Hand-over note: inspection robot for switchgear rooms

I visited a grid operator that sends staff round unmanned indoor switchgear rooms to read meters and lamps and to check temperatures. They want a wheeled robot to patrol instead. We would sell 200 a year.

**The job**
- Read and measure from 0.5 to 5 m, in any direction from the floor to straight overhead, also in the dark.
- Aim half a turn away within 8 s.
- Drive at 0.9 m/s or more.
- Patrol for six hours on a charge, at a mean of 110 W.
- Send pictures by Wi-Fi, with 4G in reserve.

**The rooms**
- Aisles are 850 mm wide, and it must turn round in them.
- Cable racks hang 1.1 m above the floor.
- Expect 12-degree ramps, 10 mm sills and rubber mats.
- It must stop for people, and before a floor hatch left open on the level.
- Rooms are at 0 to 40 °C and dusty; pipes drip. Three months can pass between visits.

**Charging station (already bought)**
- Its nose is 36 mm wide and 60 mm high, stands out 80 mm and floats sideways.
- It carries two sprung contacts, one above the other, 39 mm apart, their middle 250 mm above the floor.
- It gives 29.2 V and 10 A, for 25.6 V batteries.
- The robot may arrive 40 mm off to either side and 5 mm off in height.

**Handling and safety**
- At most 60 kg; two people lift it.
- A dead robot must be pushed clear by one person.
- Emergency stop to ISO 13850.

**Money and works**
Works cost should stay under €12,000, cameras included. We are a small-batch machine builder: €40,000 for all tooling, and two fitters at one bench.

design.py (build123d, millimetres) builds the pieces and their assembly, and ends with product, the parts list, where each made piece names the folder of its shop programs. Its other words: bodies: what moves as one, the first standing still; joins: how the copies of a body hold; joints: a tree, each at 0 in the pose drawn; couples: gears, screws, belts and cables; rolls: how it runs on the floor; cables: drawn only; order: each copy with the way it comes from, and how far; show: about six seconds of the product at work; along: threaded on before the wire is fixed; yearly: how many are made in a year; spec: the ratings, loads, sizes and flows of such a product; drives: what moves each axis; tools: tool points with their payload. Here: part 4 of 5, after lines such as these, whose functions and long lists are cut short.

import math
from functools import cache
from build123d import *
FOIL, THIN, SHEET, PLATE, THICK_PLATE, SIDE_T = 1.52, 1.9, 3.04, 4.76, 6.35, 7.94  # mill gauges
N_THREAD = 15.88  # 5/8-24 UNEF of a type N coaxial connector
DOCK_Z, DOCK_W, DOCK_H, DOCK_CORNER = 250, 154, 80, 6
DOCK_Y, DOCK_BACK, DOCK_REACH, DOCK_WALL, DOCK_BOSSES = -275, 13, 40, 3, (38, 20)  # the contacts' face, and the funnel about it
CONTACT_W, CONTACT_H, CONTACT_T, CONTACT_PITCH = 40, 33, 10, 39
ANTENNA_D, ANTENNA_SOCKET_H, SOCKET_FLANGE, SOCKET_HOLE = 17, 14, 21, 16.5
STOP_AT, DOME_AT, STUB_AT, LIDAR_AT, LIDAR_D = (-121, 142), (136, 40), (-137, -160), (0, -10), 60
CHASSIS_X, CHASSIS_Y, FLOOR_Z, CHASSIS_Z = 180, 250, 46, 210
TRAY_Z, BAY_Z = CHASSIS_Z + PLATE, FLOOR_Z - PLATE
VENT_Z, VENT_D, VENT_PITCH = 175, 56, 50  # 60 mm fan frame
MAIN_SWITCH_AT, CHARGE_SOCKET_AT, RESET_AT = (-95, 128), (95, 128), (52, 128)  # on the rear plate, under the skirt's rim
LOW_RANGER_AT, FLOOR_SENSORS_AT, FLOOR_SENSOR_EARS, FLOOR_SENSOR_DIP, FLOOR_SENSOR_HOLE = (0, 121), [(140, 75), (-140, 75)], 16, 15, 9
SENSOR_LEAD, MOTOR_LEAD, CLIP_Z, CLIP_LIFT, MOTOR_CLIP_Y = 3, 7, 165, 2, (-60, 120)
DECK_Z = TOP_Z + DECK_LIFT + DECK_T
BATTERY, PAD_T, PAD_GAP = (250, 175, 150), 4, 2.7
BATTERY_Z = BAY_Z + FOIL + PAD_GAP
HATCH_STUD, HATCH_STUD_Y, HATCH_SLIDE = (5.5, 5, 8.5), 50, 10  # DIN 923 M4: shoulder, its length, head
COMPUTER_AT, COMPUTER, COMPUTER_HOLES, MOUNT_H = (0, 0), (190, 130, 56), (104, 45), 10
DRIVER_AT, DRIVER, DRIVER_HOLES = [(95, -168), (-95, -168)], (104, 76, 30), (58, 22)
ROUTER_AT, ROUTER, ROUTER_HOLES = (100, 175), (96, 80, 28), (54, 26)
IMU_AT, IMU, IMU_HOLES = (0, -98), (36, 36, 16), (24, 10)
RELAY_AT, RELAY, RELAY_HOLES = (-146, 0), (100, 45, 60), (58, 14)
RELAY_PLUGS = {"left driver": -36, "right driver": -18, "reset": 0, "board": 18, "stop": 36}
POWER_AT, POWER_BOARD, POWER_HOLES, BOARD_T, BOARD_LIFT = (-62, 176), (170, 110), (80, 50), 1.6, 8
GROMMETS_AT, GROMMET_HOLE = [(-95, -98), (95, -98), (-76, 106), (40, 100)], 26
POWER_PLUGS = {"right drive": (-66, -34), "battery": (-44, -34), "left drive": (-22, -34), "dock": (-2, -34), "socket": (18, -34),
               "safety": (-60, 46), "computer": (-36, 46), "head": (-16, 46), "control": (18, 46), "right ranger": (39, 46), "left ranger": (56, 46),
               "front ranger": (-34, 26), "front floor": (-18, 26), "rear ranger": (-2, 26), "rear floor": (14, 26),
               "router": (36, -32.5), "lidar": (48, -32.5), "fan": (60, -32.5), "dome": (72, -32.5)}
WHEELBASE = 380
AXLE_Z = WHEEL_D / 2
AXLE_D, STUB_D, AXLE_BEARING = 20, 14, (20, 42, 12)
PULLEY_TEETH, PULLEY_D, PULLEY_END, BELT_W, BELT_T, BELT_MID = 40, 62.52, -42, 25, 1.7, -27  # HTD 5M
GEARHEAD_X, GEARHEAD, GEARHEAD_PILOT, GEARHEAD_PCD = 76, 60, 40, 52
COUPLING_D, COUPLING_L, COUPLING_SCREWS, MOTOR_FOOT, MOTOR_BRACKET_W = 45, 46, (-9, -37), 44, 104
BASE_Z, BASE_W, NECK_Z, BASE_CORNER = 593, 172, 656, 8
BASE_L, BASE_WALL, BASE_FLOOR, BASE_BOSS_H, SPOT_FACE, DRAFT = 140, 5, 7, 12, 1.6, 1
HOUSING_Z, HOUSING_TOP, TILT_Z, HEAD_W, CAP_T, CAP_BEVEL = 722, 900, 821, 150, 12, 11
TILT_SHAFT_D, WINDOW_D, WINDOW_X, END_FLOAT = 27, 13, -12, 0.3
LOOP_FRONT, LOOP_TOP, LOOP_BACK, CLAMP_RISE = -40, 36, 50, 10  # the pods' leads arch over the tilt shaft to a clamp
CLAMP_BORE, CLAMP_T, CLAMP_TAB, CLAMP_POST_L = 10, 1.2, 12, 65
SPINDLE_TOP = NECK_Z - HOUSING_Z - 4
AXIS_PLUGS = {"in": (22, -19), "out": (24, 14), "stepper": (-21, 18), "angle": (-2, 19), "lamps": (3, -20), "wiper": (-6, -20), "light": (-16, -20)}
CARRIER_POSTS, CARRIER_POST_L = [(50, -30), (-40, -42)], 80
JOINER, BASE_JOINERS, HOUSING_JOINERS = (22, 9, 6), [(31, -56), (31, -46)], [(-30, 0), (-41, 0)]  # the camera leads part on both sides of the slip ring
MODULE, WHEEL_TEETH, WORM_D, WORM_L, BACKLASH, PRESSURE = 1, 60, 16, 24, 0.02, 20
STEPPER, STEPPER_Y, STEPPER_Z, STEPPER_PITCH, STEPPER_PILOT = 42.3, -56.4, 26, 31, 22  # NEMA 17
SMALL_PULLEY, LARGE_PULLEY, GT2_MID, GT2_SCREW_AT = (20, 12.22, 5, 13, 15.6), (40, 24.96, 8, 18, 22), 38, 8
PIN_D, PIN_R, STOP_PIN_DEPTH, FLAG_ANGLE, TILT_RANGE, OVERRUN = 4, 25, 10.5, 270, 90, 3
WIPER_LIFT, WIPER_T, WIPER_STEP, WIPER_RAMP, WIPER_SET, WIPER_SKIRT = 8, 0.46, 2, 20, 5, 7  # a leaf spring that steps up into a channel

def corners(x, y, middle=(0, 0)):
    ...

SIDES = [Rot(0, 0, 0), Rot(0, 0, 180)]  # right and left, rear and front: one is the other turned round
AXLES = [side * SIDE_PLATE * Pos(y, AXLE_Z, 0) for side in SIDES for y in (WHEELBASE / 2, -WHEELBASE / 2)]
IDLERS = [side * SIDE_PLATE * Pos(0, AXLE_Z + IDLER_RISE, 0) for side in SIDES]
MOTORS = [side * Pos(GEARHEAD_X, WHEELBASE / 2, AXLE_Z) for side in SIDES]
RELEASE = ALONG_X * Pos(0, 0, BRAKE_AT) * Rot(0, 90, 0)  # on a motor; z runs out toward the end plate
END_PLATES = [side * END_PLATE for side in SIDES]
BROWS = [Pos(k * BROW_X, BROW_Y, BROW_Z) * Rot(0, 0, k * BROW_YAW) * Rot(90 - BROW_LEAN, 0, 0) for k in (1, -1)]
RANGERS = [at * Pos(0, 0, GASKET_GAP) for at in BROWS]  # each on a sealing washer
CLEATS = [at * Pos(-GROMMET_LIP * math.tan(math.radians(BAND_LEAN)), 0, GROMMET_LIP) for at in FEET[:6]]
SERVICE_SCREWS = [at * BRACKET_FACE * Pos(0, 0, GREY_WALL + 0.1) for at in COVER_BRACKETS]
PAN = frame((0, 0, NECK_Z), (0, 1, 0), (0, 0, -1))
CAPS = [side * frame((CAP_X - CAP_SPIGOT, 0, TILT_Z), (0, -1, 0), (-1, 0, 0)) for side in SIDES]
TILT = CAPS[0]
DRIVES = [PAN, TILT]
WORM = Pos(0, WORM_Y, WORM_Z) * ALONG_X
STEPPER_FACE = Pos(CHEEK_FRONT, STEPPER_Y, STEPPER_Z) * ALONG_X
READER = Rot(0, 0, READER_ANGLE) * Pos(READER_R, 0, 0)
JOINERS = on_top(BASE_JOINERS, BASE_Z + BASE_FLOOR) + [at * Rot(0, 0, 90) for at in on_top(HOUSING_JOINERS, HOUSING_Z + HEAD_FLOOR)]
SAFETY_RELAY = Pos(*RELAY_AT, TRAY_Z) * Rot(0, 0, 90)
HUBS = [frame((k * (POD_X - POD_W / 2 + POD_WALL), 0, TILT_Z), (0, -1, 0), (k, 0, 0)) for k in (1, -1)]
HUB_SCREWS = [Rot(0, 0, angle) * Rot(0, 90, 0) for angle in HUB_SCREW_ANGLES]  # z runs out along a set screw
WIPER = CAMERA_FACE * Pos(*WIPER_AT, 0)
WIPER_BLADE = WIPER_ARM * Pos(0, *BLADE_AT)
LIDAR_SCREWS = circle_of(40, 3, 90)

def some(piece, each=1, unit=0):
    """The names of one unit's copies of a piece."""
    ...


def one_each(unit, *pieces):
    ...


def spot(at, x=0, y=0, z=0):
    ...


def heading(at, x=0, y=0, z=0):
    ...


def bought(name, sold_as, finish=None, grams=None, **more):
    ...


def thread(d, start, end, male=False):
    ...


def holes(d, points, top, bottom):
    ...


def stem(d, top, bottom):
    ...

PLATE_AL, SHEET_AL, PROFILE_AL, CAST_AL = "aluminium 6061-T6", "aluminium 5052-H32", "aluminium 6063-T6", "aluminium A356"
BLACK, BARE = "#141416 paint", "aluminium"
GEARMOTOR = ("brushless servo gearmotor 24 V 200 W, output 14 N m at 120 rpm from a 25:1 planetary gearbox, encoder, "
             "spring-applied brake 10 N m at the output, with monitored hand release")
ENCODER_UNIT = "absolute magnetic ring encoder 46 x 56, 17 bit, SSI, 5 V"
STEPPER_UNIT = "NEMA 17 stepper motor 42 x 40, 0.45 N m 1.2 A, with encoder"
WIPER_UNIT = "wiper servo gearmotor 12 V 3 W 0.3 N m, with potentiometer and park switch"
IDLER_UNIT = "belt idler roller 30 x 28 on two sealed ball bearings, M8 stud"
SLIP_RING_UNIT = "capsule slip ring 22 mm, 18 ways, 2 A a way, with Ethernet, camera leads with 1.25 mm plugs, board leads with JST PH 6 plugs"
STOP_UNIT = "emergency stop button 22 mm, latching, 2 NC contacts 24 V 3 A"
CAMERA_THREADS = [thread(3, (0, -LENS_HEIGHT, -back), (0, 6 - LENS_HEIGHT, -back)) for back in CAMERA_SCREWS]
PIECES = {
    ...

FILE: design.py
    **bought("Gearmotor shaft", GEARMOTOR, "steel", 65), **bought("Brake release", GEARMOTOR, "steel", 20),
    **bought("Release knob", "push-on wing knob 32 mm for an 8 mm D shaft", "#c0281e plastic", material="PA6"),
    **bought("Coupling", "Oldham coupling 45 x 46, hubs 14 mm with keyways and set screws, 30 N m rated, for 1 mm of offset", BARE, 150,
             threads=[thread(5, (0, COUPLING_D / 2, z), (0, STUB_D / 2, z)) for z in COUPLING_SCREWS]),
    **{name: {"bought": f"timing pulley HTD 5M, 40 teeth, 25 wide, {kind}, bore 20 with keyway", "finish": BARE, "grams": grams, "material": PLATE_AL,
              "threads": [thread(5, (0, PULLEY_D / 2, BELT_MID), (0, AXLE_D / 2, BELT_MID))]}
       for name, kind, grams in (("Drive pulley", "flanged", 220), ("Idle pulley", "without flanges", 205))},
    **bought("Drive belt", "timing belt HTD 965-5M-25", "black rubber", 90, material="rubber CR"),
    **bought("Idler stud", IDLER_UNIT, "steel", 45, threads=stem(8, 13, -2)), **bought("Idler roller", IDLER_UNIT, BARE, 60),
    **bought("Idler washer", "ISO7089 M8"), **bought("Idler nut", "ISO7040 M8"),
    **bought("Tyre", "solid rubber tyre 170 x 54, block tread, bore 124", "#2a2a2a rubber", 620, material="rubber NR"),
    **bought("Wheel washer", "heavy washer 8.4 x 30 x 3", "zinc steel", material="mild steel S235"),
    **bought("Axle bearing inner ring", "BEARING 6004"), **bought("Axle bearing outer ring", "BEARING 6004"),
    **bought("Housing circlip", "circlip DIN 472 42 x 1.75", "blackened steel", material="spring steel", flexible=True),
    **bought("Axle key", "parallel key DIN 6885 A 6 x 6 x 20", "steel", material="steel C45"),
    **bought("Coupling key", "parallel key DIN 6885 A 5 x 5 x 18", "steel", material="steel C45"),
    **bought("Worm wheel key", "parallel key DIN 6885 A 6 x 6 x 12", "steel", material="steel C45"),
    **bought("Battery", "lithium iron phosphate battery 25.6 V 30 Ah, with 60 A fuse, protection board, thermistor and CAN fuel gauge", "#28528c plastic", 7000),
    **bought("Main switch", "rotary battery switch 22 mm, 48 V 63 A", "black plastic", 60, threads=stem(22, 0, -28)),
    **bought("Charge socket", "panel socket 22 mm with cap, 2 poles, 48 V 20 A", "black plastic", 30, threads=stem(22, 0, -24)),
    **bought("Reset button", "push button 22 mm, 1 NO contact 24 V 3 A", "#28528c plastic", 25, threads=stem(22, 0, -28)),
    **bought("Safety relay", "safety relay 12 V, two channels, monitored reset, force-guided contacts 4 NO and 1 NC, 6 A", "#d8b820 plastic", 230),
    **bought("Floor sensor", "time-of-flight floor sensor 12 V 0.5 W, 8 x 8 zones over 45 degrees, 15 pictures a second, 2 m, RS-485", "black plastic", 15),
    **bought("Handle", "strap handle 25 wide, spring steel in rubber, 170 between M5 screws, slides out for a gloved hand, 1000 N", "black rubber", 90),
    **bought("Handle spacer", "spacer 5.3 x 10 x 6", BARE, material=PLATE_AL),
    **bought("Hatch stud", "shoulder screw DIN 923 M4 x 5", "stainless steel", material="stainless steel 303", threads=stem(4, 0, -6)),
    **bought("Jacking pad", "FOOT 30x4"), **bought("Lip pad", "FOOT 12x2"),
    **bought("Cover peg", "self-clinching pilot pin 5 x 12", "stainless steel", material="stainless steel 303"),
    **bought("Peg grommet", "push-in rubber grommet for a 10 mm hole", "black rubber", material="rubber EPDM"),
    **{f"{side} seam seal": {"bought": "self-adhesive sealing strip 24 x 2, 250 long", "finish": "black rubber", "material": "rubber EPDM"} for side in ("Right", "Left")},
    **bought("Shell sleeve", "spacer 5.3 x 8 x 3", BARE, material=PLATE_AL),
    **{name: {"bought": f"wide washer ISO 7093 M{d}", "finish": "stainless steel", "material": "stainless steel 304"} for name, d in (("Shell washer", 5), ("Cover washer", 4))},
    **bought("Fan", "fan 60 x 25, 12 V 1.5 W", "black plastic", 60), **bought("Fan filter", "self-adhesive filter mat 70 x 70", "black foam", 3, material="foam"),
    **bought("Speaker", "speaker 60 mm, 8 ohm 3 W", "black plastic", 70),
    **bought("Computer", "fanless industrial computer 24 V 30 W, with CAN, RS-485, audio and digital outputs", "#3c3e42 paint", 1400),
    **bought("Rubber mount", "rubber mount 15 x 10, M4 male and female", "black rubber", 7, threads=stem(4, 0, -6) + holes(4, [(0, 0)], MOUNT_H, MOUNT_H - 6.5)),
    **bought("Servo driver", "brushless servo driver 24 V 10 A, 20 A peak, CAN, two-channel safe torque off, brake output with its own supply, braking resistor", "black paint", 300),
    **bought("Router", "Wi-Fi and 4G router with Ethernet switch, 12 V 6 W, passive PoE on two ports", "#3c3e42 paint", 280),
    **bought("Inertial unit", "inertial measurement unit with temperature and humidity sensor, USB 5 V", "#c0281e paint", 40),
    **bought("Grommet", "rubber grommet for a 26 mm hole", "black rubber", material="rubber EPDM"),
    **bought("Stay grommet", "rubber grommet for a 14 mm hole", "black rubber", material="rubber EPDM"),
    **bought("Plate bush", "barbed rubber cable bush for a 16 mm hole", "black rubber", material="rubber EPDM"),
    **bought("Shaft bush", "barbed rubber cable bush for a 13 mm hole", "black rubber", material="rubber EPDM"),
    **{name: {"bought": f"hexagon standoff M4 x {length}, male and female", "finish": finish, "material": material,
              "threads": stem(4, 0, -6) + holes(4, [(0, 0)], length, length - 8)}
       for name, length, finish, material in (("Clamp post", CLAMP_POST_L, BARE, PLATE_AL), ("Carrier post", CARRIER_POST_L, "zinc steel", "mild steel S235"))},
    **bought("Lead joiner", "self-adhesive in-line joiner for two 6-way 1.25 mm plugs, Ethernet", "white plastic", 2),
    **bought("Cable clamp", "nylon P-clip 10 mm", "black plastic", material="PA6"),
    **bought("End cable clamp", f"nylon P-clip {SENSOR_LEAD} mm", "black plastic", material="PA6"),
    **bought("Side cable clamp", f"nylon P-clip {MOTOR_LEAD} mm", "black plastic", material="PA6"),
    **bought("Contact sleeve", "copper spacer 4.3 x 7 x 3, nickel plated", "nickel", material="copper"),
    **bought("Ring terminal", "ring terminal M4, 2.5 mm2", "tin", material="copper"),
    **bought("Lidar", "2D lidar scanner 12 V 4 W, 25 m, Ethernet", "#101010 plastic", 220, threads=holes(3, LIDAR_SCREWS, 0, 6)),
    **bought("Ultrasonic ranger", "ultrasonic ranger M22, 12 V, 3 m, RS-485", "#1a1822 plastic", 40, threads=stem(22, 0, -34)),
    **bought("Ranger seal", "flat sealing washer 22.2 x 34 x 1", "black rubber", material="rubber EPDM"),
    **bought("Status dome", "LED dome beacon 60 mm, 12 V 2 W, M22", "#c8ffdc plastic", 70, threads=stem(22, 0, -24)),
    **bought("Emergency stop switch", STOP_UNIT, "stainless steel", 40, threads=stem(22, 0, -14)),
    **bought("Emergency stop button", STOP_UNIT, "#b4401e plastic", 10),
    **bought("Antenna socket", "type N bulkhead antenna socket, 5/8-24 both ends", "nickel", 40,
             threads=stem(N_THREAD, 0, -14) + stem(N_THREAD, ANTENNA_SOCKET_H + 8, ANTENNA_SOCKET_H)),
    **bought("Socket nut", "ring nut 5/8-24", "nickel", 5, threads=holes(N_THREAD, [(0, 0)], 0, 4)),
    **bought("Antenna", "rod antenna 2.4 and 5 GHz, 250 long, type N plug", "#1a1614 plastic", 80, threads=holes(N_THREAD, [(0, 0)], 0, 10)),
    **bought("Stub antenna", "4G stub antenna, M8", "white plastic", 10, threads=stem(8, 0, -12)),
    **bought("Antenna nut", "ISO4035 M8"),
    **{name: {"bought": "panel ring nut M22 x 1.5", "finish": "black plastic", "material": "PA6", "threads": holes(22, [(0, 0)], 0, 5)}
       for name in ("Switch nut", "Ranger nut", "Deck nut")},
    **bought("Funnel insert", "INSERT M3x4"), **bought("Rail nut", "CLINCH M5"), **bought("Bracket nut", "CLINCH M4"), **bought("Bridge nut", "CLINCH M6"),
    **bought("Motor foot nut", "CLINCH M5"), **bought("Leg dowel", "ISO2338 4x10"), **bought("Neck dowel", "ISO2338 4x10"), **bought("Blade pin", "ISO2338 2x12"),
    **{name: {"bought": f"spacer 3.2 x {size}", "finish": BARE, "material": PLATE_AL}
       for name, size in (("Power board spacer", "6 x 8"), ("Tilt board spacer", "6 x 8"), ("Deck spacer", "10 x 6"), ("Hood spacer", "8 x 5"))},
    **bought("Neck washer", "ISO7089 M6"), **bought("Wiper washer", "ISO7089 M4"),
    **bought("Worm wheel", "throated bronze worm wheel, module 1, 60 teeth, for a 16 mm worm, bore 30 with keyway and pin hole", "bronze", material="phosphor bronze"),
    **bought("Worm shim", "shim DIN 988 13 x 19 x 0.5", "steel", material="spring steel"),
    **bought("Pan bearing inner ring", "ball bearing 6907-2RS, 35 x 55 x 10", "steel", 30), **bought("Pan bearing outer ring", "ball bearing 6907-2RS, 35 x 55 x 10", "steel", 45),
    **bought("Tilt bearing inner ring", "ball bearing 6905-2RS, 25 x 42 x 9", "steel", 16), **bought("Tilt bearing outer ring", "ball bearing 6905-2RS, 25 x 42 x 9", "steel", 26),
    **bought("Worm bearing inner ring", "BEARING 698"), **bought("Worm bearing outer ring", "BEARING 698"),
    **bought("Pan seal", "radial lip seal 40 x 50 x 5", "black rubber", material="rubber NBR"),
    **bought("Tilt seal", "radial lip seal 25 x 37 x 5", "black rubber", material="rubber NBR"),
    **bought("Locknut", "self-locking bearing locknut KM6, M30 x 1.5", "steel", 43, threads=holes(30, [(0, 0)], 0, 7)),
    **{name: {"bought": f"hardened dowel pin ISO 8734 4 m6 x {length}", "finish": "steel", "grams": length / 10} for name, length in (("Flag pin", 16), ("Stop pin", 20))},
    **bought("Slip ring", SLIP_RING_UNIT, "black plastic", 30), **bought("Slip ring rotor", SLIP_RING_UNIT, "black plastic", 5),
    **bought("Stepper", STEPPER_UNIT, "black paint", 315, threads=holes(3, corners(STEPPER_PITCH / 2, STEPPER_PITCH / 2), 0, -5.5)),
    **bought("Stepper shaft", STEPPER_UNIT, "steel", 5),
    **{name: {"bought": f"timing pulley GT2, {teeth} teeth, bore {hole}", "finish": BARE, "material": PLATE_AL,
              "threads": [thread(3, (0, hub / 2, GT2_SCREW_AT), (0, hole / 2, GT2_SCREW_AT))]}
       for name, (teeth, _, hole, hub, _) in (("Motor pulley", SMALL_PULLEY), ("Worm pulley", LARGE_PULLEY))},
    **bought("Head belt", "timing belt GT2 250 x 6", "black rubber", 3, material="rubber CR"),
    **bought("Encoder reader", ENCODER_UNIT, "black plastic", 8), **bought("Code ring", ENCODER_UNIT, "steel", 7),
    **bought("Zoom camera", "1080p block camera, 30x zoom, 12 V 4 W, Ethernet with passive PoE", "#26262a paint", 300, threads=CAMERA_THREADS),
    **bought("Thermal camera", "radiometric thermal camera core 640 x 512, 12 V 2.5 W, Ethernet with passive PoE", "#26262a paint", 220, threads=CAMERA_THREADS),
    **bought("Camera window", "coated borosilicate window 60 x 5", "clear", 31, material="glass"),
    **bought("Thermal window", "germanium dome window 50 x 3, afocal, hard carbon coated", "gold", 31, material="glass"),
    **bought("Window O-ring", "ORING 47x1.5"), **bought("Wiper O-ring", "ORING 10x1.5"), **bought("Shaft O-ring", "ORING 25x1.5"), **bought("Hub O-ring", "ORING 31x1.5"),
    **bought("Lamp", "LED spot lamp 22 mm with reflector, 12 V 2 W", "chrome", 18),
    **bought("Light sensor", "ambient light sensor M8, 5 V", "stainless steel", 6, threads=stem(8, 0, -12)),
    **bought("Wiper drive", WIPER_UNIT, "steel", 60),
    **bought("Wiper shaft", WIPER_UNIT, "stainless steel", 5, threads=stem(4, WIPER_LIFT + 5.4, WIPER_LIFT + 0.4)),
    **bought("Wiper blade", "wiper rubber, 66 long", "black rubber", 1, material="rubber EPDM"), **bought("Wiper nut, thread lock", "DIN1587 M4"),
}

WHEELS = ["right rear wheel", "right front wheel", "left front wheel", "left rear wheel"]
SIDE_NAMES, AXES = ["right", "left"], ["pan", "tilt"]


def axle_name(k):
    return f"{('Drive axle', 'Idle axle')[k % 2]}-{k // 2 + 1}"


def pulley_name(k):
    return f"{('Drive pulley', 'Idle pulley')[k % 2]}-{k // 2 + 1}"


def wheel_copies(k):
    driven = one_each(k // 2, "Coupling", "Coupling key", "Gearmotor shaft") + some("Coupling screw, thread lock", 2, k // 2) if k % 2 == 0 else []
    return [axle_name(k), pulley_name(k), *driven, *some("Axle bearing inner ring", 2, k), *some("Axle key", 2, k),
            *one_each(k, "Drive pulley screw, thread lock", "Wheel rim", "Tyre", "Wheel washer", "Wheel screw, thread lock")]


def worm_wheel_copies(k):
    return one_each(k, "Worm wheel", "Worm wheel key", "Locknut", "Code ring")


BODIES = {
    "frame": ["Floor plate-1"],
    **{name: wheel_copies(k) for k, name in enumerate(WHEELS)},
    **{f"{side} idler": one_each(k, "Idler roller") for k, side in enumerate(SIDE_NAMES)},
    **{f"{side} brake release": one_each(k, "Brake release", "Release knob") for k, side in enumerate(SIDE_NAMES)},
    "head": [*one_each(0, "Pan spindle", "Inner spacer", "Pan collar", "Slip ring", "Tilt housing", "Drive cap", "Idle cap"), *worm_wheel_copies(0),
             *one_each(0, "Clamp post", "Cable clamp", "Clamp screw", "Board carrier"), *some("Carrier post", 2), *some("Carrier screw", 2),
             *some("Cap gasket", 2), *some("Lead joiner", 2, 1),
             *some("Pan bearing inner ring", 2), *some("Spindle screw, thread lock", 6), *some("Slip ring screw", 3), *some("Cap screw", 8), *some("Stop pin", 2),
             *some("Tilt bearing outer ring", 2), *some("Tilt seal", 2), *some("Tilt board screw", 4), *some("Tilt board spacer", 4),
             *one_each(1, "Axis board", "Worm bracket", "Worm retainer", "Stepper bracket", "Stepper", "Encoder reader", "Head belt", "Worm shim"),
             *some("Worm bearing outer ring", 2, 1), *some("Worm bracket screw", 3, 1), *some("Worm retainer screw", 4, 1),
             *some("Stepper bracket screw", 2, 1), *some("Stepper screw", 4, 1), *some("Reader screw", 2, 1)],
    "pods": [*one_each(0, "Tilt shaft", "Shaft bush", "Camera faceplate", "Thermal faceplate", "Zoom camera", "Thermal camera", "Window bezel", "Camera window",
                       "Thermal window", "Window O-ring", "Window retainer", "Light sensor", "Wiper drive", "Wiper O-ring", "Flag pin"), *worm_wheel_copies(1),
             *[c for piece in ("Tilt bearing inner ring", "Pod tube", "Pod hub", "Shaft O-ring", "Hub O-ring", "Hood", "Rear cap", "Camera tray", "Lamp", "Wiper drive screw, thread lock") for c in some(piece, 2)],
             *[c for piece in ("Pod gasket", "Camera tray screw", "Camera screw", "Window screw", "Hub set screw, thread lock") for c in some(piece, 4)],
             *[c for piece in ("Hub screw", "Hood spacer", "Hood screw", "Rear cap screw", "Face screw") for c in some(piece, 8)]],
    "stop button": ["Emergency stop button-1"],
    "wiper": one_each(0, "Wiper shaft", "Wiper arm", "Wiper washer", "Wiper nut, thread lock"),
    "blade": one_each(0, "Blade carrier", "Blade pin", "Wiper blade"),
    **{f"{axis} worm": one_each(k, "Worm", "Worm pulley", "Worm pulley screw, thread lock") + some("Worm bearing inner ring", 2, k) for k, axis in enumerate(AXES)},
    **{f"{axis} motor": one_each(k, "Stepper shaft", "Motor pulley", "Motor pulley screw, thread lock") for k, axis in enumerate(AXES)},
}

COVERS = ["Right cover-1", "Left cover-1", "End cover-1"]
SEAM_SEALS = [["Right seam seal-1", "Left seam seal-2"], ["Left seam seal-1", "Right seam seal-2"]]  # named as seen from each end
CAP_NAMES = ["Drive cap-1", "Idle cap-1"]
JOINS = [
    *[[c, axle_name(k), "press"] for k in range(4) for c in some("Axle bearing inner ring", 2, k) + some("Axle key", 2, k)],
    *[[c, f"Axle housing-{k + 1}", "press"] for k in range(4) for c in some("Axle bearing outer ring", 2, k)],
    *[one_each(k, "Tyre", "Wheel rim") + ["glue"] for k in range(4)],
    *[one_each(k, "Coupling key", "Drive axle") + ["press"] for k in range(2)],
    *[[pad, "Battery bay-1", "glue"] for pad in some("Battery pad", 2)], ["Battery pad-3", "Battery strap-1", "glue"],
    ["Fan filter-1", "Rear plate-1", "glue"], ["Deck gasket-1", "Deck-1", "glue"], ["Badge-1", "End cover-1", "glue"],
    *[[c, f"Shell rail-{k + 1}", "press"] for k in range(2) for c in some("Rail nut", 2, k)],
    *[[c, "Top plate-1", "press"] for c in some("Bridge nut", 4) + some("Plate bush", 2)], ["Shaft bush-1", "Tilt shaft-1", "press"],
    *[[c, "Dock funnel-1", "press"] for c in some("Funnel insert", 4)],
    *[one_each(k, "Cover peg", piece) + ["press"] for k in range(6) for piece in ("Cover cleat", "Peg grommet")],
    *[[c, f"Cover bracket-{k + 1}", "press"] for k in range(2) for c in some("Bracket nut", 2, k)],
    *[[c, f"Motor bracket-{k + 1}", "press"] for k in range(2) for c in some("Motor foot nut", 4, k)],
    *[one_each(k, "Release knob", "Brake release") + ["press"] for k in range(2)],
    *[[c, COVERS[k], "glue"] for k in range(2) for c in SEAM_SEALS[k]],
    *[[c, "Floor plate-1", "glue"] for c in some("Jacking pad", 4)], *[[c, "Top plate-1", "glue"] for c in some("Lip pad", 8)],
    *[[c, f"Bridge leg-{k + 1}", "press"] for k in range(2) for c in some("Leg dowel", 2, k)], *[[c, "Head base-1", "press"] for c in some("Neck dowel", 2)],
    *[[c, floor, "glue"] for k, floor in enumerate(("Head base-1", "Tilt housing-1")) for c in some("Lead joiner", 2, k)],
    *[[c, cover, "glue"] for k, cover in enumerate(COVERS) for c in some("Cover cleat", 2, k)],
    *[[c, "Neck-1", "press"] for c in some("Pan bearing outer ring", 2)], *[[c, "Pan spindle-1", "press"] for c in some("Pan bearing inner ring", 2)],
    ["Pan seal-1", "Seal cap-1", "press"], ["Lead tube-1", "Slip ring rotor-1", "glue"], ["Lead tube-1", "Stay grommet-1", "press"],
    ["Worm wheel key-1", "Pan spindle-1", "press"], ["Worm wheel key-2", "Tilt shaft-1", "press"],
    *[one_each(k, "Code ring", "Worm wheel") + ["glue"] for k in range(2)],
    ["Flag pin-1", "Worm wheel-2", "press"], *[[c, "Drive cap-1", "press"] for c in some("Stop pin", 2)],
    *[[c, f"Worm-{k + 1}", "press"] for k in range(2) for c in some("Worm bearing inner ring", 2, k)],
    *[[c, f"Worm bracket-{k + 1}", "press"] for k in range(2) for c in some("Worm bearing outer ring", 2, k)],
    *[[c, cap, "press"] for k, cap in enumerate(CAP_NAMES) for c in one_each(k, "Tilt bearing outer ring", "Tilt seal")],
    *[[c, "Tilt shaft-1", "press"] for c in some("Tilt bearing inner ring", 2)],
    ["Window bezel-1", "Camera faceplate-1", "glue"], ["Camera window-1", "Window bezel-1", "glue"],  # silicone
    *[[c, "Camera faceplate-1", "glue"] for c in some("Lamp", 2)], ["Wiper blade-1", "Blade carrier-1", "glue"], ["Blade pin-1", "Blade carrier-1", "press"],
]


def hinge(name, on, moves, at, axis, **more):
    return {"name": name, "type": "hinge", "on": on, "moves": moves, "at": spot(at), "axis": axis, **more}


JOINTS = [
    *[hinge(name, "frame", name, at, [1, 0, 0]) for name, at in zip(WHEELS, AXLES)],
    *[hinge(f"{side} idler", "frame", f"{side} idler", at, [1, 0, 0]) for side, at in zip(SIDE_NAMES, IDLERS)],
    *[hinge(f"{side} brake release", "frame", f"{side} brake release", at * RELEASE, heading(at, y=1), range=[0, 90], holds_by=one_each(k, "Brake release", "Gearmotor"))
      for k, (side, at) in enumerate(zip(SIDE_NAMES, MOTORS))],
    hinge("pan", "frame", "head", PAN, [0, 0, 1]),
    hinge("tilt", "head", "pods", TILT, [-1, 0, 0], range=[-TILT_RANGE, TILT_RANGE]),  # the flag pin meets a stop pin just past each end
    {"name": "emergency stop", "type": "slide", "on": "frame", "moves": "stop button", "at": [*STOP_AT, DECK_Z], "axis": [0, 0, 1], "range": [-4, 0],
     "holds_by": ["Emergency stop button-1", "Emergency stop switch-1"]},
    hinge("wiper", "pods", "wiper", WIPER, [0, -1, 0], range=[0, 85]),
    hinge("blade", "wiper", "blade", WIPER_BLADE, heading(WIPER_BLADE, x=1), range=[-1, 1], holds_by="load"),  # the glass sets it level
    *[hinge(f"{axis} {part}", carrier, f"{axis} {part}", at * place, heading(at, x=1))
      for axis, carrier, at in zip(AXES, ("frame", "head"), DRIVES) for part, place in (("worm", WORM), ("motor", STEPPER_FACE))],
]
COUPLES = [
    *[{"follows": WHEELS[k + 1], "drive": WHEELS[k], "between": [pulley_name(k + 1), pulley_name(k)], "belt": f"Drive belt-{k // 2 + 1}"} for k in (0, 2)],
    *[{"follows": f"{side} idler", "drive": WHEELS[2 * k], "between": [f"Idler roller-{k + 1}", pulley_name(2 * k)], "belt": f"Drive belt-{k + 1}", "crossed": True}
      for k, side in enumerate(SIDE_NAMES)],
    {"follows": "pan worm", "drive": "pan", "ratio": -WHEEL_TEETH, "between": one_each(0, "Worm", "Worm wheel")},
    {"follows": "tilt worm", "drive": "tilt", "ratio": WHEEL_TEETH, "between": one_each(1, "Worm", "Worm wheel")},
    *[{"follows": f"{axis} motor", "drive": f"{axis} worm", "between": one_each(k, "Motor pulley", "Worm pulley"), "belt": f"Head belt-{k + 1}"} for k, axis in enumerate(AXES)],
]
# Head: the stepper, set to 0.17 N m at 600 rpm, gives 8 N m and 30 degrees a second through 2:1 and a greased, self-locking 60:1 worm at 40%.
DRIVE_RATINGS = [
    *[{"joint": WHEELS[2 * k], "by": one_each(k, "Gearmotor", "Gearmotor shaft"), "rated": 14, "peak": 28, "speed": 720, "brake": True} for k in range(2)],
    *[{"joint": axis, "by": one_each(k, "Stepper", "Stepper shaft"), "rated": 4, "peak": 8, "speed": 30} for k, axis in enumerate(AXES)],
    {"joint": "wiper", "by": ["Wiper drive-1", "Wiper shaft-1"], "rated": 0.2, "peak": 0.3, "speed": 180},
]


# ---------------------------------------------------------------- order of assembly
ABOVE, BELOW = [0, 0, 1], [0, 0, -1]


def put(copies, way=None, travel=40):
    copies = [copies] if isinstance(copies, str) else copies
    return {"put": copies, "from": way, "travel": travel} if way else {"put": copies}


def group(name, steps, way=None, travel=40):
    """Built aside, then brought in."""
    return [{"group": name, "steps": steps}, put("@" + name, way, travel)]


def bearing(kind, k):
    return one_each(k, f"{kind} bearing inner ring", f"{kind} bearing outer ring")


def axle_unit(k):
    out, back, keyed = heading(AXLES[k], z=1), heading(AXLES[k], z=-1), heading(AXLES[k], x=1)
    keys = some("Axle key", 2, k) + (one_each(k // 2, "Coupling key") if k % 2 == 0 else [])
    return [*group(f"axle unit {k + 1}", [put(axle_name(k)), put(bearing("Axle", 2 * k), back, 80), put(bearing("Axle", 2 * k + 1), out, 50),
                                         put(keys, keyed), put(one_each(k, "Axle housing"), back, 120), put(one_each(k, "Housing circlip"), out)], out, 90),
            put(some("Housing screw", 4, k), out, 50), put(pulley_name(k), back, 70), put(one_each(k, "Drive pulley screw, thread lock"), ABOVE)]


def side_unit(k):
    out, back = heading(SIDES[k], x=1), heading(SIDES[k], x=-1)
    return group(f"{SIDE_NAMES[k]} side", [put(one_each(k, "Side plate")),
                                           *axle_unit(2 * k), *axle_unit(2 * k + 1),
                                           {"put": one_each(k, "Drive belt"), "in_place": "wound"},  # endless: hung on the flanged pulley, then slid onto the other
                                           put(one_each(k, "Idler stud", "Idler roller"), back, 70),
                                           put(one_each(k, "Idler washer"), out), put(one_each(k, "Idler nut"), out)], out, 90)


def motor_unit(k):
    out = heading(SIDES[k], x=1)
    bracket = group(f"{SIDE_NAMES[k]} motor bracket", [put(one_each(k, "Motor bracket")), put(some("Motor foot nut", 4, k), ABOVE, 6)], out, 50)
    return group(f"{SIDE_NAMES[k]} motor", [put(one_each(k, "Gearmotor", "Gearmotor shaft", "Brake release")), *bracket,
                                            put(some("Gearhead screw", 4, k), out), put(one_each(k, "Coupling"), out)], ABOVE, 100)


def end_plate_steps(k):
    out, back = heading(END_PLATES[k], z=1), heading(END_PLATES[k], z=-1)
    return [put(one_each(k + 2, "Ultrasonic ranger"), out, 50), put(one_each(k + 2, "Ranger nut"), back),
            put(some("Floor sensor", 2, k), out), put(some("Floor sensor screw", 4, k), out),
            put(some("End cable clamp", 2, k), back), put(some("Clip screw", 2, k), back)]


def cleats(k):
    return [step for n in (2 * k, 2 * k + 1)
            for step in group(f"cleat {n + 1}", [put(one_each(n, "Cover cleat")), put(one_each(n, "Cover peg"), ABOVE, 14)], heading(CLEATS[n], x=-1))]


def cover_bracket(k):
    foot, leg = some("Bracket nut", 2, k)
    return group(f"cover bracket {k + 1}", [put(one_each(k, "Cover bracket")), put(foot, ABOVE, 6), put(leg, heading(SERVICE_SCREWS[k], z=-1), 6)], ABOVE)


def service_screw(k):
    return [put(one_each(k + 2, piece), heading(SERVICE_SCREWS[k], z=1)) for piece in ("Cover washer", "Cover screw")]


def side_cover(k):
    out, back = heading(BROWS[k], z=1), heading(BROWS[k], z=-1)
    return group(f"{SIDE_NAMES[k]} cover", [put(COVERS[k]), *cleats(k), put(SEAM_SEALS[k], BELOW), put(one_each(k, "Ranger seal"), out),
                                            put(one_each(k, "Ultrasonic ranger"), out, 50), put(one_each(k, "Ranger nut"), back),
                                            put(one_each(k, "Antenna socket"), ABOVE), put(one_each(k, "Socket nut"), BELOW),
                                            put(one_each(k, "Antenna"), ABOVE)], ABOVE, 220)


def worm_wheel_steps(k):
    up = heading(DRIVES[k], z=1)
    pin = [put("Flag pin-1", up, 25)] if AXES[k] == "tilt" else []
    return [put(one_each(k, "Worm wheel key"), heading(DRIVES[k], x=1), 20),
            *group(f"{AXES[k]} wheel", [put(one_each(k, "Worm wheel")), *pin, put(one_each(k, "Code ring"), up)], up, 170), put(one_each(k, "Locknut"), up, 150)]


def worm_drive_steps(k):
    at = DRIVES[k]
    up, along, against = heading(at, z=1), heading(at, x=1), heading(at, x=-1)
    worm = group(f"{AXES[k]} worm", [put(one_each(k, "Worm")), put(bearing("Worm", 2 * k), against), put(bearing("Worm", 2 * k + 1), along)], along, 70)
    return [put(one_each(k, "Encoder reader"), heading(at * READER, x=1), 30), put(some("Reader screw", 2, k), up),
            *group(f"{AXES[k]} worm unit", [put(one_each(k, "Worm bracket")), put(one_each(k, "Worm shim"), along, 70), *worm,
                                            put(one_each(k, "Worm retainer"), along), put(some("Worm retainer screw", 4, k), along),
                                            put(one_each(k, "Worm pulley"), along), put(one_each(k, "Worm pulley screw, thread lock"), up)], heading(at, y=1), 60),
            put(some("Worm bracket screw", 3, k), up),
            *group(f"{AXES[k]} stepper", [put(one_each(k, "Stepper", "Stepper shaft")), put(one_each(k, "Stepper bracket"), along), put(some("Stepper screw", 4, k), along)], up, 60),
            put(some("Stepper bracket screw", 2, k), up, 60), put(one_each(k, "Motor pulley"), along), put(one_each(k, "Motor pulley screw, thread lock"), up),
            {"put": one_each(k, "Head belt"), "in_place": "wound"}]  # endless: hung on the small pulley, then slid onto the large one


def cap_steps(k):
    return [put(CAP_NAMES[k]), put(bearing("Tilt", k), heading(CAPS[k], z=1)), put(one_each(k, "Cap gasket"), heading(CAPS[k], z=1))]


AHEAD, BEHIND, RIGHT, LEFT = [0, -1, 0], [0, 1, 0], [1, 0, 0], [-1, 0, 0]
FACE_STEPS = [
    [put("Camera faceplate-1"), put("Window bezel-1", AHEAD), put("Camera window-1", AHEAD), put(some("Lamp", 2), BEHIND), put("Wiper O-ring-1", BEHIND),
     put(["Wiper drive-1", "Wiper shaft-1"], BEHIND), put(some("Wiper drive screw, thread lock", 2), BEHIND, 60),
     *group("wiper", [put("Wiper arm-1"), *group("blade", [put("Blade carrier-1"), put("Wiper blade-1", BEHIND)], BEHIND),
                      put("Blade pin-1", heading(WIPER_BLADE, x=1))], AHEAD), put("Wiper washer-1", AHEAD), put("Wiper nut, thread lock-1", AHEAD)],
    [put("Thermal faceplate-1"), put("Light sensor-1", AHEAD), put("Window O-ring-1", BEHIND), put("Thermal window-1", BEHIND),
     put("Window retainer-1", BEHIND), put(some("Window screw", 4), BEHIND)],
]


def pod_steps(k):
    out, back = (RIGHT, LEFT) if k == 0 else (LEFT, RIGHT)
    hub = group(f"{SIDE_NAMES[k]} hub", [put(one_each(k, "Pod hub")), put(one_each(k, "Hub O-ring"), back), put(one_each(k, "Shaft O-ring"), back)], out, 30)
    return [*group(f"{SIDE_NAMES[k]} pod", [put(one_each(k, "Pod tube")), *hub, put(some("Hub screw", 4, k), back),
                                            put(some("Hood spacer", 4, k), ABOVE), put(one_each(k, "Hood"), ABOVE, 60), put(some("Hood screw", 4, k), ABOVE)], out),
            *[put(c, heading(HUBS[k] * at, z=1), 90) for c, at in zip(some("Hub set screw, thread lock", 2, k), HUB_SCREWS)], put(one_each(k, "Pod gasket"), AHEAD),
            *group(f"{SIDE_NAMES[k]} camera", [*FACE_STEPS[k], put(one_each(k, "Camera tray"), BEHIND), put(some("Camera tray screw", 2, k), BEHIND, 110),
                                               put(("Zoom camera-1", "Thermal camera-1")[k], BEHIND, 110), put(some("Camera screw", 2, k), BELOW)], AHEAD, 150),
            put(some("Face screw", 4, k), AHEAD), put(one_each(k + 2, "Pod gasket"), BEHIND), put(one_each(k, "Rear cap"), BEHIND), put(some("Rear cap screw", 4, k), BEHIND)]

HEAD_STEPS = [
    put("Neck-1"), put(bearing("Pan", 0), ABOVE, 70), put(["Outer spacer-1", "Inner spacer-1"], ABOVE, 60), put(bearing("Pan", 1), ABOVE),
    *group("seal cap", [put("Seal cap-1"), put("Pan seal-1", ABOVE)], ABOVE), put(some("Seal cap screw", 4), ABOVE),
    *group("spindle", [put("Pan spindle-1"), *group("slip ring", [put(["Slip ring-1", "Slip ring rotor-1"]), put("Lead tube-1", BELOW)], ABOVE, 120),
                       put(some("Slip ring screw", 3), ABOVE), put("Tilt housing-1", ABOVE), put(some("Spindle screw, thread lock", 6), BELOW, 100),
                       {"put": some("Lead joiner", 2, 1), "path": [[0, 0, 6], [-60, 0, 0]]}], ABOVE, 110),
    put("Pan collar-1", BELOW), *worm_wheel_steps(0), *worm_drive_steps(0),
    *group("stay", [put("Slip ring stay-1"), put("Stay grommet-1", BELOW)], BELOW), put(some("Stay screw", 2), BELOW),
    *group("tilt unit", [*cap_steps(0), put(some("Stop pin", 2), LEFT), *group("tilt shaft", [put("Tilt shaft-1"), *worm_wheel_steps(1), put("Shaft bush-1", AHEAD)], LEFT, 60),
                         *worm_drive_steps(1), put("Clamp post-1", LEFT), put("Cable clamp-1", LEFT), put("Clamp screw-1", LEFT),
                         put(some("Carrier post", 2), LEFT), put("Board carrier-1", LEFT, 90), put(some("Carrier screw", 2), LEFT),
                         put(some("Tilt board spacer", 4), LEFT), put("Axis board-2", LEFT, 80), put(some("Tilt board screw", 4), LEFT)], RIGHT, 180),
    put(some("Cap screw", 4, 0), RIGHT), *group("idle side", cap_steps(1), LEFT, 60),
    put(some("Cap screw", 4, 1), LEFT),
    # Until now a tube has backed each tilt bearing's inner ring through the seal's bore. The seals go on over a sleeve that covers the shaft's dimples.
    put("Tilt seal-1", RIGHT), put("Tilt seal-2", LEFT), *pod_steps(0), *pod_steps(1),
]
ORDER = [
    put("Floor plate-1"), put(some("Jacking pad", 4) + some("Hatch stud", 4), BELOW, 25),
    *motor_unit(0), *motor_unit(1), put(some("Motor foot screw, thread lock", 8), BELOW, 25),
    *side_unit(0), *side_unit(1), put(some("Floor screw", 10), BELOW, 25), put(some("Coupling screw, thread lock", 4), ABOVE),
    *group("rear", [put("Rear plate-1"), put("Fan-1", AHEAD), put(some("Fan screw", 4), AHEAD), put("Fan filter-1", BEHIND),
                    put(["Main switch-1", "Charge socket-1", "Reset button-1"], BEHIND), put(some("Switch nut", 3), AHEAD), *end_plate_steps(0)], BEHIND, 60),
    put(some("End plate screw", 6, 0), BEHIND),
    *group("front", [put("Front plate-1"), put("Speaker-1", BEHIND), put(some("Speaker screw", 4), BEHIND), *end_plate_steps(1)], AHEAD, 60),
    put(some("End plate screw", 6, 1), AHEAD), put("Release knob-1", BEHIND), put("Release knob-2", AHEAD),
    *[{"put": copies, "path": [[40, 0, 0], [0, 0, 80]]} for copies in (some("Side cable clamp", 2), some("Clip screw", 2, 2))],
    *group("tray", [put("Tray-1"), put(some("Grommet", 4), ABOVE), put(some("Post", 4), ABOVE), put(some("Post foot screw", 4), BELOW),
                    put(some("Rubber mount", 4), ABOVE), put("Computer-1", ABOVE, 320), put(some("Computer screw", 4), ABOVE, 70),
                    put([*some("Servo driver", 2), "Router-1", "Inertial unit-1", "Safety relay-1"], ABOVE), put(some("Unit screw", 20), ABOVE),
                    put(some("Power board spacer", 6), ABOVE), put("Power board-1", ABOVE), put(some("Power board screw", 6), ABOVE)], ABOVE),
    put(some("Tray screw", 8), ABOVE),
    *group("dock", [put("Dock funnel-1"), put(some("Charging contact", 2), AHEAD, 60), put(some("Contact sleeve", 2), BEHIND),
                    put(some("Ring terminal", 2), BEHIND), put(some("Contact screw", 2), BEHIND),
                    put(some("Funnel insert", 4), BEHIND), put("Dock bracket-1", BEHIND), put(some("Funnel screw", 4), BEHIND)], ABOVE),
    put(some("Dock screw", 2), ABOVE),
    *[step for k, way in enumerate((BEHIND, AHEAD)) for step in
      (*group(f"rail {k + 1}", [put(one_each(k, "Shell rail")), put(some("Rail nut", 2, k), BELOW)], way), put(some("Rail screw", 2, k), way))],
    *group("top", [put("Top plate-1"), put(some("Bridge nut", 4) + some("Plate bush", 2), BELOW), put("Lidar-1", ABOVE), put(some("Lidar screw", 3), BELOW),
                   put(some("Lip pad", 8), ABOVE), put("Bridge seal-1", ABOVE, 80)], ABOVE),
    put(some("Post top screw", 4), ABOVE),
    *group("shell", [put("Silver shell-1"), put(some("Peg grommet", 6), ABOVE), *cover_bracket(0), *cover_bracket(1),
                     put(some("Cover washer", 2), BELOW), put(some("Cover screw", 2), BELOW)], ABOVE, 450),
    put(some("Shell sleeve", 4), ABOVE), put(some("Shell washer", 4), ABOVE), put(some("Shell screw", 4), ABOVE), *side_cover(0), *side_cover(1),
    *group("front cover", [put(COVERS[2]), *cleats(2), put("Badge-1", AHEAD)], ABOVE, 220), put(some("Deck spacer", 4) + some("Handle spacer", 4), ABOVE),
    *group("deck", [put("Deck-1"), put("Deck gasket-1", BELOW), put(["Emergency stop switch-1", "Emergency stop button-1"], ABOVE, 60),
                    put(["Status dome-1", "Stub antenna-1"], ABOVE), put([*some("Deck nut", 2), "Antenna nut-1"], BELOW, 50)], ABOVE, 330),
    put(some("Deck screw", 4), ABOVE), put(some("Handle", 2), ABOVE), put(some("Handle screw", 4), ABOVE),
    *[step for k, side in enumerate(SIDE_NAMES) for step in
      group(f"{side} leg", [put(one_each(k, "Bridge leg")), put(one_each(2 * k, "Leg dowel"), BELOW), put(one_each(2 * k + 1, "Leg dowel"), ABOVE)], ABOVE)],
    *group("base", [put("Head base-1"), put(some("Neck dowel", 2), ABOVE), put(some("Lead joiner", 2), ABOVE, 70)], ABOVE), put(some("Bridge bolt", 4), ABOVE, 170),
    put("Axis board-1", ABOVE, 70), put(some("Pan board screw", 4), ABOVE, 70), put("Neck gasket-1", ABOVE),
    *group("head", HEAD_STEPS, ABOVE, 160), put(some("Neck washer", 4), ABOVE, 20), put(some("Neck screw", 4), ABOVE, 30),
    put("Service cover-1", BEHIND, 160), *service_screw(0), *service_screw(1),
    *[step for k, at in enumerate(AXLES) for step in
      (*group(WHEELS[k], [put(one_each(k, "Wheel rim")), put(one_each(k, "Tyre"), heading(at, z=1), 60)], heading(at, z=1), 70),
       put(one_each(k, "Wheel washer"), heading(at, z=1)), put(one_each(k, "Wheel screw, thread lock"), heading(at, z=1)))],
    {"group": "battery", "steps": [
        put("Battery hatch-1"), put("Battery bay-1", ABOVE), put(some("Bay screw", 4), ABOVE), put(some("Battery pad", 2), ABOVE), put("Battery-1", ABOVE, 60),
        *group("strap", [put("Battery strap-1"), put("Battery pad-3", BELOW, 160)], ABOVE, 180), put(some("Strap screw", 4), ABOVE)]},
    {"put": ["@battery"], "path": [[0, HATCH_SLIDE, 0], [0, 0, -180]]},  # it goes in last, with the robot on stands under its four pads
    put(some("Hatch screw", 6), BELOW),
]


# ---------------------------------------------------------------- cables
def cable(d, colour, *way):
    """Straight runs between the way's corners, joined by bends of 3.3 diameters, or of a corner's fourth number."""
    knees, radii, body = [], [], "frame"
    for p in way:
        if isinstance(p, str):
            body = p
        else:
            knees.append((body, Vector(*p[:3])))
            radii.append(p[3] if len(p) > 3 else 3.3 * d)
    runs = [(b - a).normalized() for (_, a), (_, b) in zip(knees, knees[1:])]
    through = [(*knees[0], runs[0])]
    for (body, p), radius, before, after in zip(knees[1:], radii[1:], runs, runs[1:]):
        lead = radius * math.tan(math.radians(before.get_angle(after)) / 2)
        through += [(body, p - before * lead, before), (body, p + after * lead, after)] if lead > 0.1 else [(body, p, after)]
    through.append((*knees[-1], runs[-1]))
    return {"d": d, "finish": f"{colour} rubber", "through": [[body, [round(v, 2) for v in p], [round(v, 3) for v in run]] for body, p, run in through]}


def power_plug(name, z, dx=0):
    """The way from a plug of the power board straight up to height z."""
    x, y = POWER_AT[0] + POWER_PLUGS[name][0] + dx, POWER_AT[1] + POWER_PLUGS[name][1]
    return [(x, y, TRAY_Z + BOARD_LIFT + BOARD_T), (x, y, z)]


def axis_plug(at, name, out, dx=0):
    u, v = AXIS_PLUGS[name]
    return [spot(at, u + dx, v, BOARD_T), spot(at, u + dx, v, BOARD_T + out)]


def computer_plug(x, side, out):
    """The way into a socket of the computer, from a distance."""
    return [(x, side * (COMPUTER[1] / 2 + 4 + k), TRAY_Z + MOUNT_H + COMPUTER[2] / 2) for k in (out, 0)]


def router_plug(x, side, out):
    return [(ROUTER_AT[0] + x, ROUTER_AT[1] + side * (ROUTER[1] / 2 + 4 + k), TRAY_Z + ROUTER[2] / 2) for k in (out, 0)]


def driver_plug(x, out, side=1):
    return [(x, DRIVER_AT[0][1] + side * (DRIVER[1] / 2 + 4 + k), TRAY_Z + DRIVER[2] / 2) for k in (out, 0)]


def relay_plug(name, z):
    x, y, top = spot(SAFETY_RELAY, RELAY_PLUGS[name], 0, RELAY[2] + 4)
    return [(x, y, top), (x, y, z)]


def joiner_plug(k, end, out):
    """The way into one end of a lead joiner, from a distance."""
    return [spot(JOINERS[k], end * (JOINER[0] / 2 + far), 0, JOINER[2] / 2) for far in (out, 0)]


def leaving(at, z, *distances):
    return [spot(at, z=z - k) for k in (0, *distances)]


def from_plate(end, at, back, out):
    """The way in from a fitting of an end plate."""
    return leaving(END_PLATES[end] * Pos(*at, PLATE), -back, out)


def through_tray(k, dx, dy, low, high):
    return [(GROMMETS_AT[k][0] + dx, GROMMETS_AT[k][1] + dy, z) for z in (low, high)]


def up_end_plate(end, at, top):
    """The way in from a floor sensor, back to the plate, and up through its clip to a height."""
    (x, z), bow, held = at, -4 * SENSOR_LEAD, -CLIP_LIFT - SENSOR_LEAD / 2
    return [spot(END_PLATES[end], x, *p) for p in ((z, -1), (z, bow), (z + 20, bow), (z + 45, held), (top, held))]


def in_housing(*points):
    """Points counted from the drive cap: ahead, up and across."""
    return [spot(TILT, *p) for p in points]


BATTERY_PLUG = (BATTERY[1] / 2 + 8, BATTERY_Z + 110)
SWITCH_BACK, MOTOR_PLUG_Z, ROTOR_Z, RING_Z = CHASSIS_Y + PLATE - 28, AXLE_Z + GEARHEAD / 2 + 10, NECK_Z - SPINDLE_TOP - 36, NECK_Z - SPINDLE_TOP + 6
MOTOR_LEAD_X = SIDE_T + CLIP_LIFT + MOTOR_LEAD / 2 - CHASSIS_X
LOOP_Z = BASE_Z + BASE_FLOOR + JOINER[2] / 2


def into_pod(side, dx, dz, drop):
    """Up through the clamp, in a free arch over the tilt shaft, then through its window and out of its end."""
    x, z, top, bend = WINDOW_X + dx, TILT_Z + dz, TILT_Z + LOOP_TOP - dz, 14 - dz
    return [(x, LOOP_BACK - dz, TILT_Z - drop), (x, LOOP_BACK - dz, top, bend), "pods", (x, LOOP_FRONT + dz, top, bend), (x, LOOP_FRONT + dz, z, bend),
            (x, 0, z), (side * 60, 0, z)]


# Rails:  25.6 V, 46 A peak, from the battery with its 60 A fuse through the 63 A main switch to the power board.
#         Drives, 2 x 10 A (20 A peak): each has a 20 A fuse and stays on the battery, which takes back what the motors brake.
#         Charging, 29.2 V, 10 A: dock and hand socket each feed the rail through an ideal diode and a 15 A fuse, so their contacts are dead
#         and a flat battery wakes. A divider tells the computer that the dock is live; charge and temperature come from the battery by CAN.
#         Stop rail 25.6 V, 3 A fuse, through the safety relay. The stop button's two NC contacts drop it; its four NO contacts then open
#         both drivers' torque-off inputs A and B, the brakes' supply and the head's; its NC contact tells the computer. The reset button restarts it.
#         Computer 25.6 V, 3 A fuse.
#         12 V, 5 A, from the power board's converter: router, lidar, rangers, floor sensors, dome, fan, safety relay; lamps and wiper behind a 2 A fuse.
#         Each camera takes 12 V from the router on its Ethernet lead's spare pair. Slip ring: 6 ways a camera, 6 for the tilt board.
#         5 V, 1 A, on each axis board: controller, both encoders, light sensor.
# Loads:  each gearmotor, with its brake and encoder: a servo driver (CAN from the computer), by one hybrid cable.
#         A contact on the brake's hand release lies in that driver's enable input, by the same cable: with either brake released by hand, the robot won't drive.
#         each stepper, with its encoder, and its wheel's absolute encoder: the axis board beside it (RS-485 from the computer; tilt through the slip ring).
#         lamps, wiper and light sensor: the tilt board. Cameras and lidar: Ethernet to the router. Rangers and floor sensors: RS-485 by the power board.
#         stop and reset buttons: the safety relay. Dome and fan: the power board. Speaker and inertial unit: the computer.
#         The two axis boards are alike, so each has sockets to spare. Leads that pass the bridge, the spindle or the tilt shaft end in small plugs.
#         The slip ring's board lead passes the lead tube as crimped contacts, and gets its JST PH housing below it.
CABLES = [
    # battery, with slack to lower it, main switch, dock and hand socket
    cable(5, "black", (-80, *BATTERY_PLUG), (-80, 122, BATTERY_PLUG[1]), (-80, 122, 80), (-120, 122, 80), (-120, 122, 185), *through_tray(2, -5, 2, 185, 262),
          *power_plug("battery", 262, -3.6)[::-1]),
    cable(5, "red", (-66, *BATTERY_PLUG), (-66, 135, BATTERY_PLUG[1]), (101, 135, 140), (101, 195, 128), (101, SWITCH_BACK, 128)),
    cable(5, "red", (89, SWITCH_BACK, 128), (89, 195, 128), (60, 150, 180), *through_tray(2, 2, 0, 180, 268), *power_plug("battery", 268, 3.6)[::-1]),
    cable(3, "purple", (-88, *BATTERY_PLUG), (-88, 110, BATTERY_PLUG[1]), (-88, 110, 90), (-110, 104, 90), (-110, 102, 194), *through_tray(2, -2, -6, 194, 242),
          (-20, 92, 242), *computer_plug(0, 1, 20)),
    *[cable(3.5, colour, (0, DOCK_Y + DOCK_BACK + 2.5, z), (0, DOCK_Y + DOCK_BACK + 2.5, z + 12.5), (dx, -215, z + 12.5), (dx * 3, -150, high),
            *power_plug("dock", high, dx)[::-1])
      for colour, z, dx, high in (("red", DOCK_Z + CONTACT_PITCH / 2 + 14.5, 2.5, 304), ("black", DOCK_Z - CONTACT_PITCH / 2 + 14.5, -2.5, 298))],
    cable(5, "black", *from_plate(0, CHARGE_SOCKET_AT, 24, 34), *through_tray(2, 3, 6, 170, 256), *power_plug("socket", 256)[::-1]),
    # wheel drives
    cable(6, "black", *power_plug("right drive", 292), (-125, -100, 292), *driver_plug(-125, 26)),
    cable(6, "black", *power_plug("left drive", 290), (-84, 80, 290), (125, -60, 290), (125, -100, 290), *driver_plug(125, 26)),
    cable(MOTOR_LEAD, "orange", *driver_plug(-95, 28)[::-1], (-95, -98, 170), (MOTOR_LEAD_X, -98, CLIP_Z), (MOTOR_LEAD_X, 150, CLIP_Z),
          (-64, WHEELBASE / 2, CLIP_Z), (-64, WHEELBASE / 2, MOTOR_PLUG_Z)),
    cable(MOTOR_LEAD, "orange", *driver_plug(95, 28)[::-1], (95, -98, 165), (64, -WHEELBASE / 2, 165), (64, -WHEELBASE / 2, MOTOR_PLUG_Z)),
    *[cable(4, "purple", *driver_plug(k * 65, 12)[::-1], *computer_plug(k * 50, -1, 12)) for k in (1, -1)],
    # the stop circuit
    cable(4, "yellow", (*STOP_AT, DECK_Z - 42), (*STOP_AT, 440), (-121, 70, 400), *relay_plug("stop", 370)[::-1]),
    cable(4, "yellow", *relay_plug("board", 304), (-120, 70, 304), *power_plug("safety", 304)[::-1]),
    cable(4, "yellow", *relay_plug("right driver", 302), (-116, -60, 302), (-95, -228, 302), *driver_plug(-95, 18, -1)),
    cable(4, "yellow", *relay_plug("left driver", 310), (-122, -70, 310), (-122, -130, 310), (95, -228, 310), *driver_plug(95, 18, -1)),
    cable(3, "yellow", *from_plate(0, RESET_AT, 28, 22), *through_tray(3, -6, 0, 188, 284), (-100, 40, 298), *relay_plug("reset", 298)[::-1]),
    # low rangers and floor sensors; the two floor sensors of an end share a plug
    cable(3.5, "black", *from_plate(0, LOW_RANGER_AT, 34, 24), *through_tray(3, -2, 6, 170, 266), *power_plug("rear ranger", 266)[::-1]),
    cable(3.5, "black", *from_plate(1, LOW_RANGER_AT, 34, 24), *through_tray(0, 5, 5, 170, 317), *power_plug("front ranger", 317)[::-1]),
    *[cable(SENSOR_LEAD, "black", *up_end_plate(end, at, low), *through_tray(k, dx, dy, low, high), *power_plug(plug, high, side)[::-1])
      for end, at, k, dx, dy, low, high, plug, side in ((0, FLOOR_SENSORS_AT[0], 3, 3, 6, 196, 272, "rear floor", -1.5), (0, FLOOR_SENSORS_AT[1], 3, 6, 1, 186, 278, "rear floor", 1.5),
                                                        (1, FLOOR_SENSORS_AT[0], 1, 7, 2, 192, 312, "front floor", 1.5), (1, FLOOR_SENSORS_AT[1], 0, -7, 2, 192, 312, "front floor", -1.5))],
    # computer, router and their neighbours
    cable(4, "black", *power_plug("computer", 282), (-74, 140, 282), (-50, 100, 282), *computer_plug(-50, 1, 10)),
    cable(4.5, "grey", *power_plug("control", 262), (-30, 125, 262), *computer_plug(-30, 1, 20)),
    cable(3, "black", *power_plug("router", 258), (68, 116, 258), *router_plug(-32, -1, 17)),
    cable(4, "blue", *router_plug(-11, -1, 12)[::-1], *computer_plug(50, 1, 14)),
    cable(3, "black", (0, IMU_AT[1] - IMU[1] / 2 - 4, TRAY_Z + IMU[2] / 2), (0, -135, TRAY_Z + IMU[2] / 2), *computer_plug(0, -1, 66)),
    cable(2.5, "black", (0, 24 - CHASSIS_Y, VENT_Z), (0, -200, VENT_Z), *through_tray(0, 7, -4, 185, 266), *computer_plug(-30, -1, 14)),
    cable(2.5, "black", (30, CHASSIS_Y - 12, VENT_Z), (44, CHASSIS_Y - 12, VENT_Z), *through_tray(3, 0, 0, 192, 250), *power_plug("fan", 250)[::-1]),
    # what stands on the covers and the deck
    cable(3, "black", (*DOME_AT, DECK_Z - 24), (*DOME_AT, 450), *power_plug("dome", 370)[::-1]),
    *[cable(3.5, "black", *leaving(at, -34, 20), (k * 110, -120, 396 - 4 * k), *way, *power_plug(plug, 396 - 4 * k)[::-1])
      for at, k, way, plug in zip(RANGERS, (1, -1), ([(20, -40, 392)], []), ("right ranger", "left ranger"))],
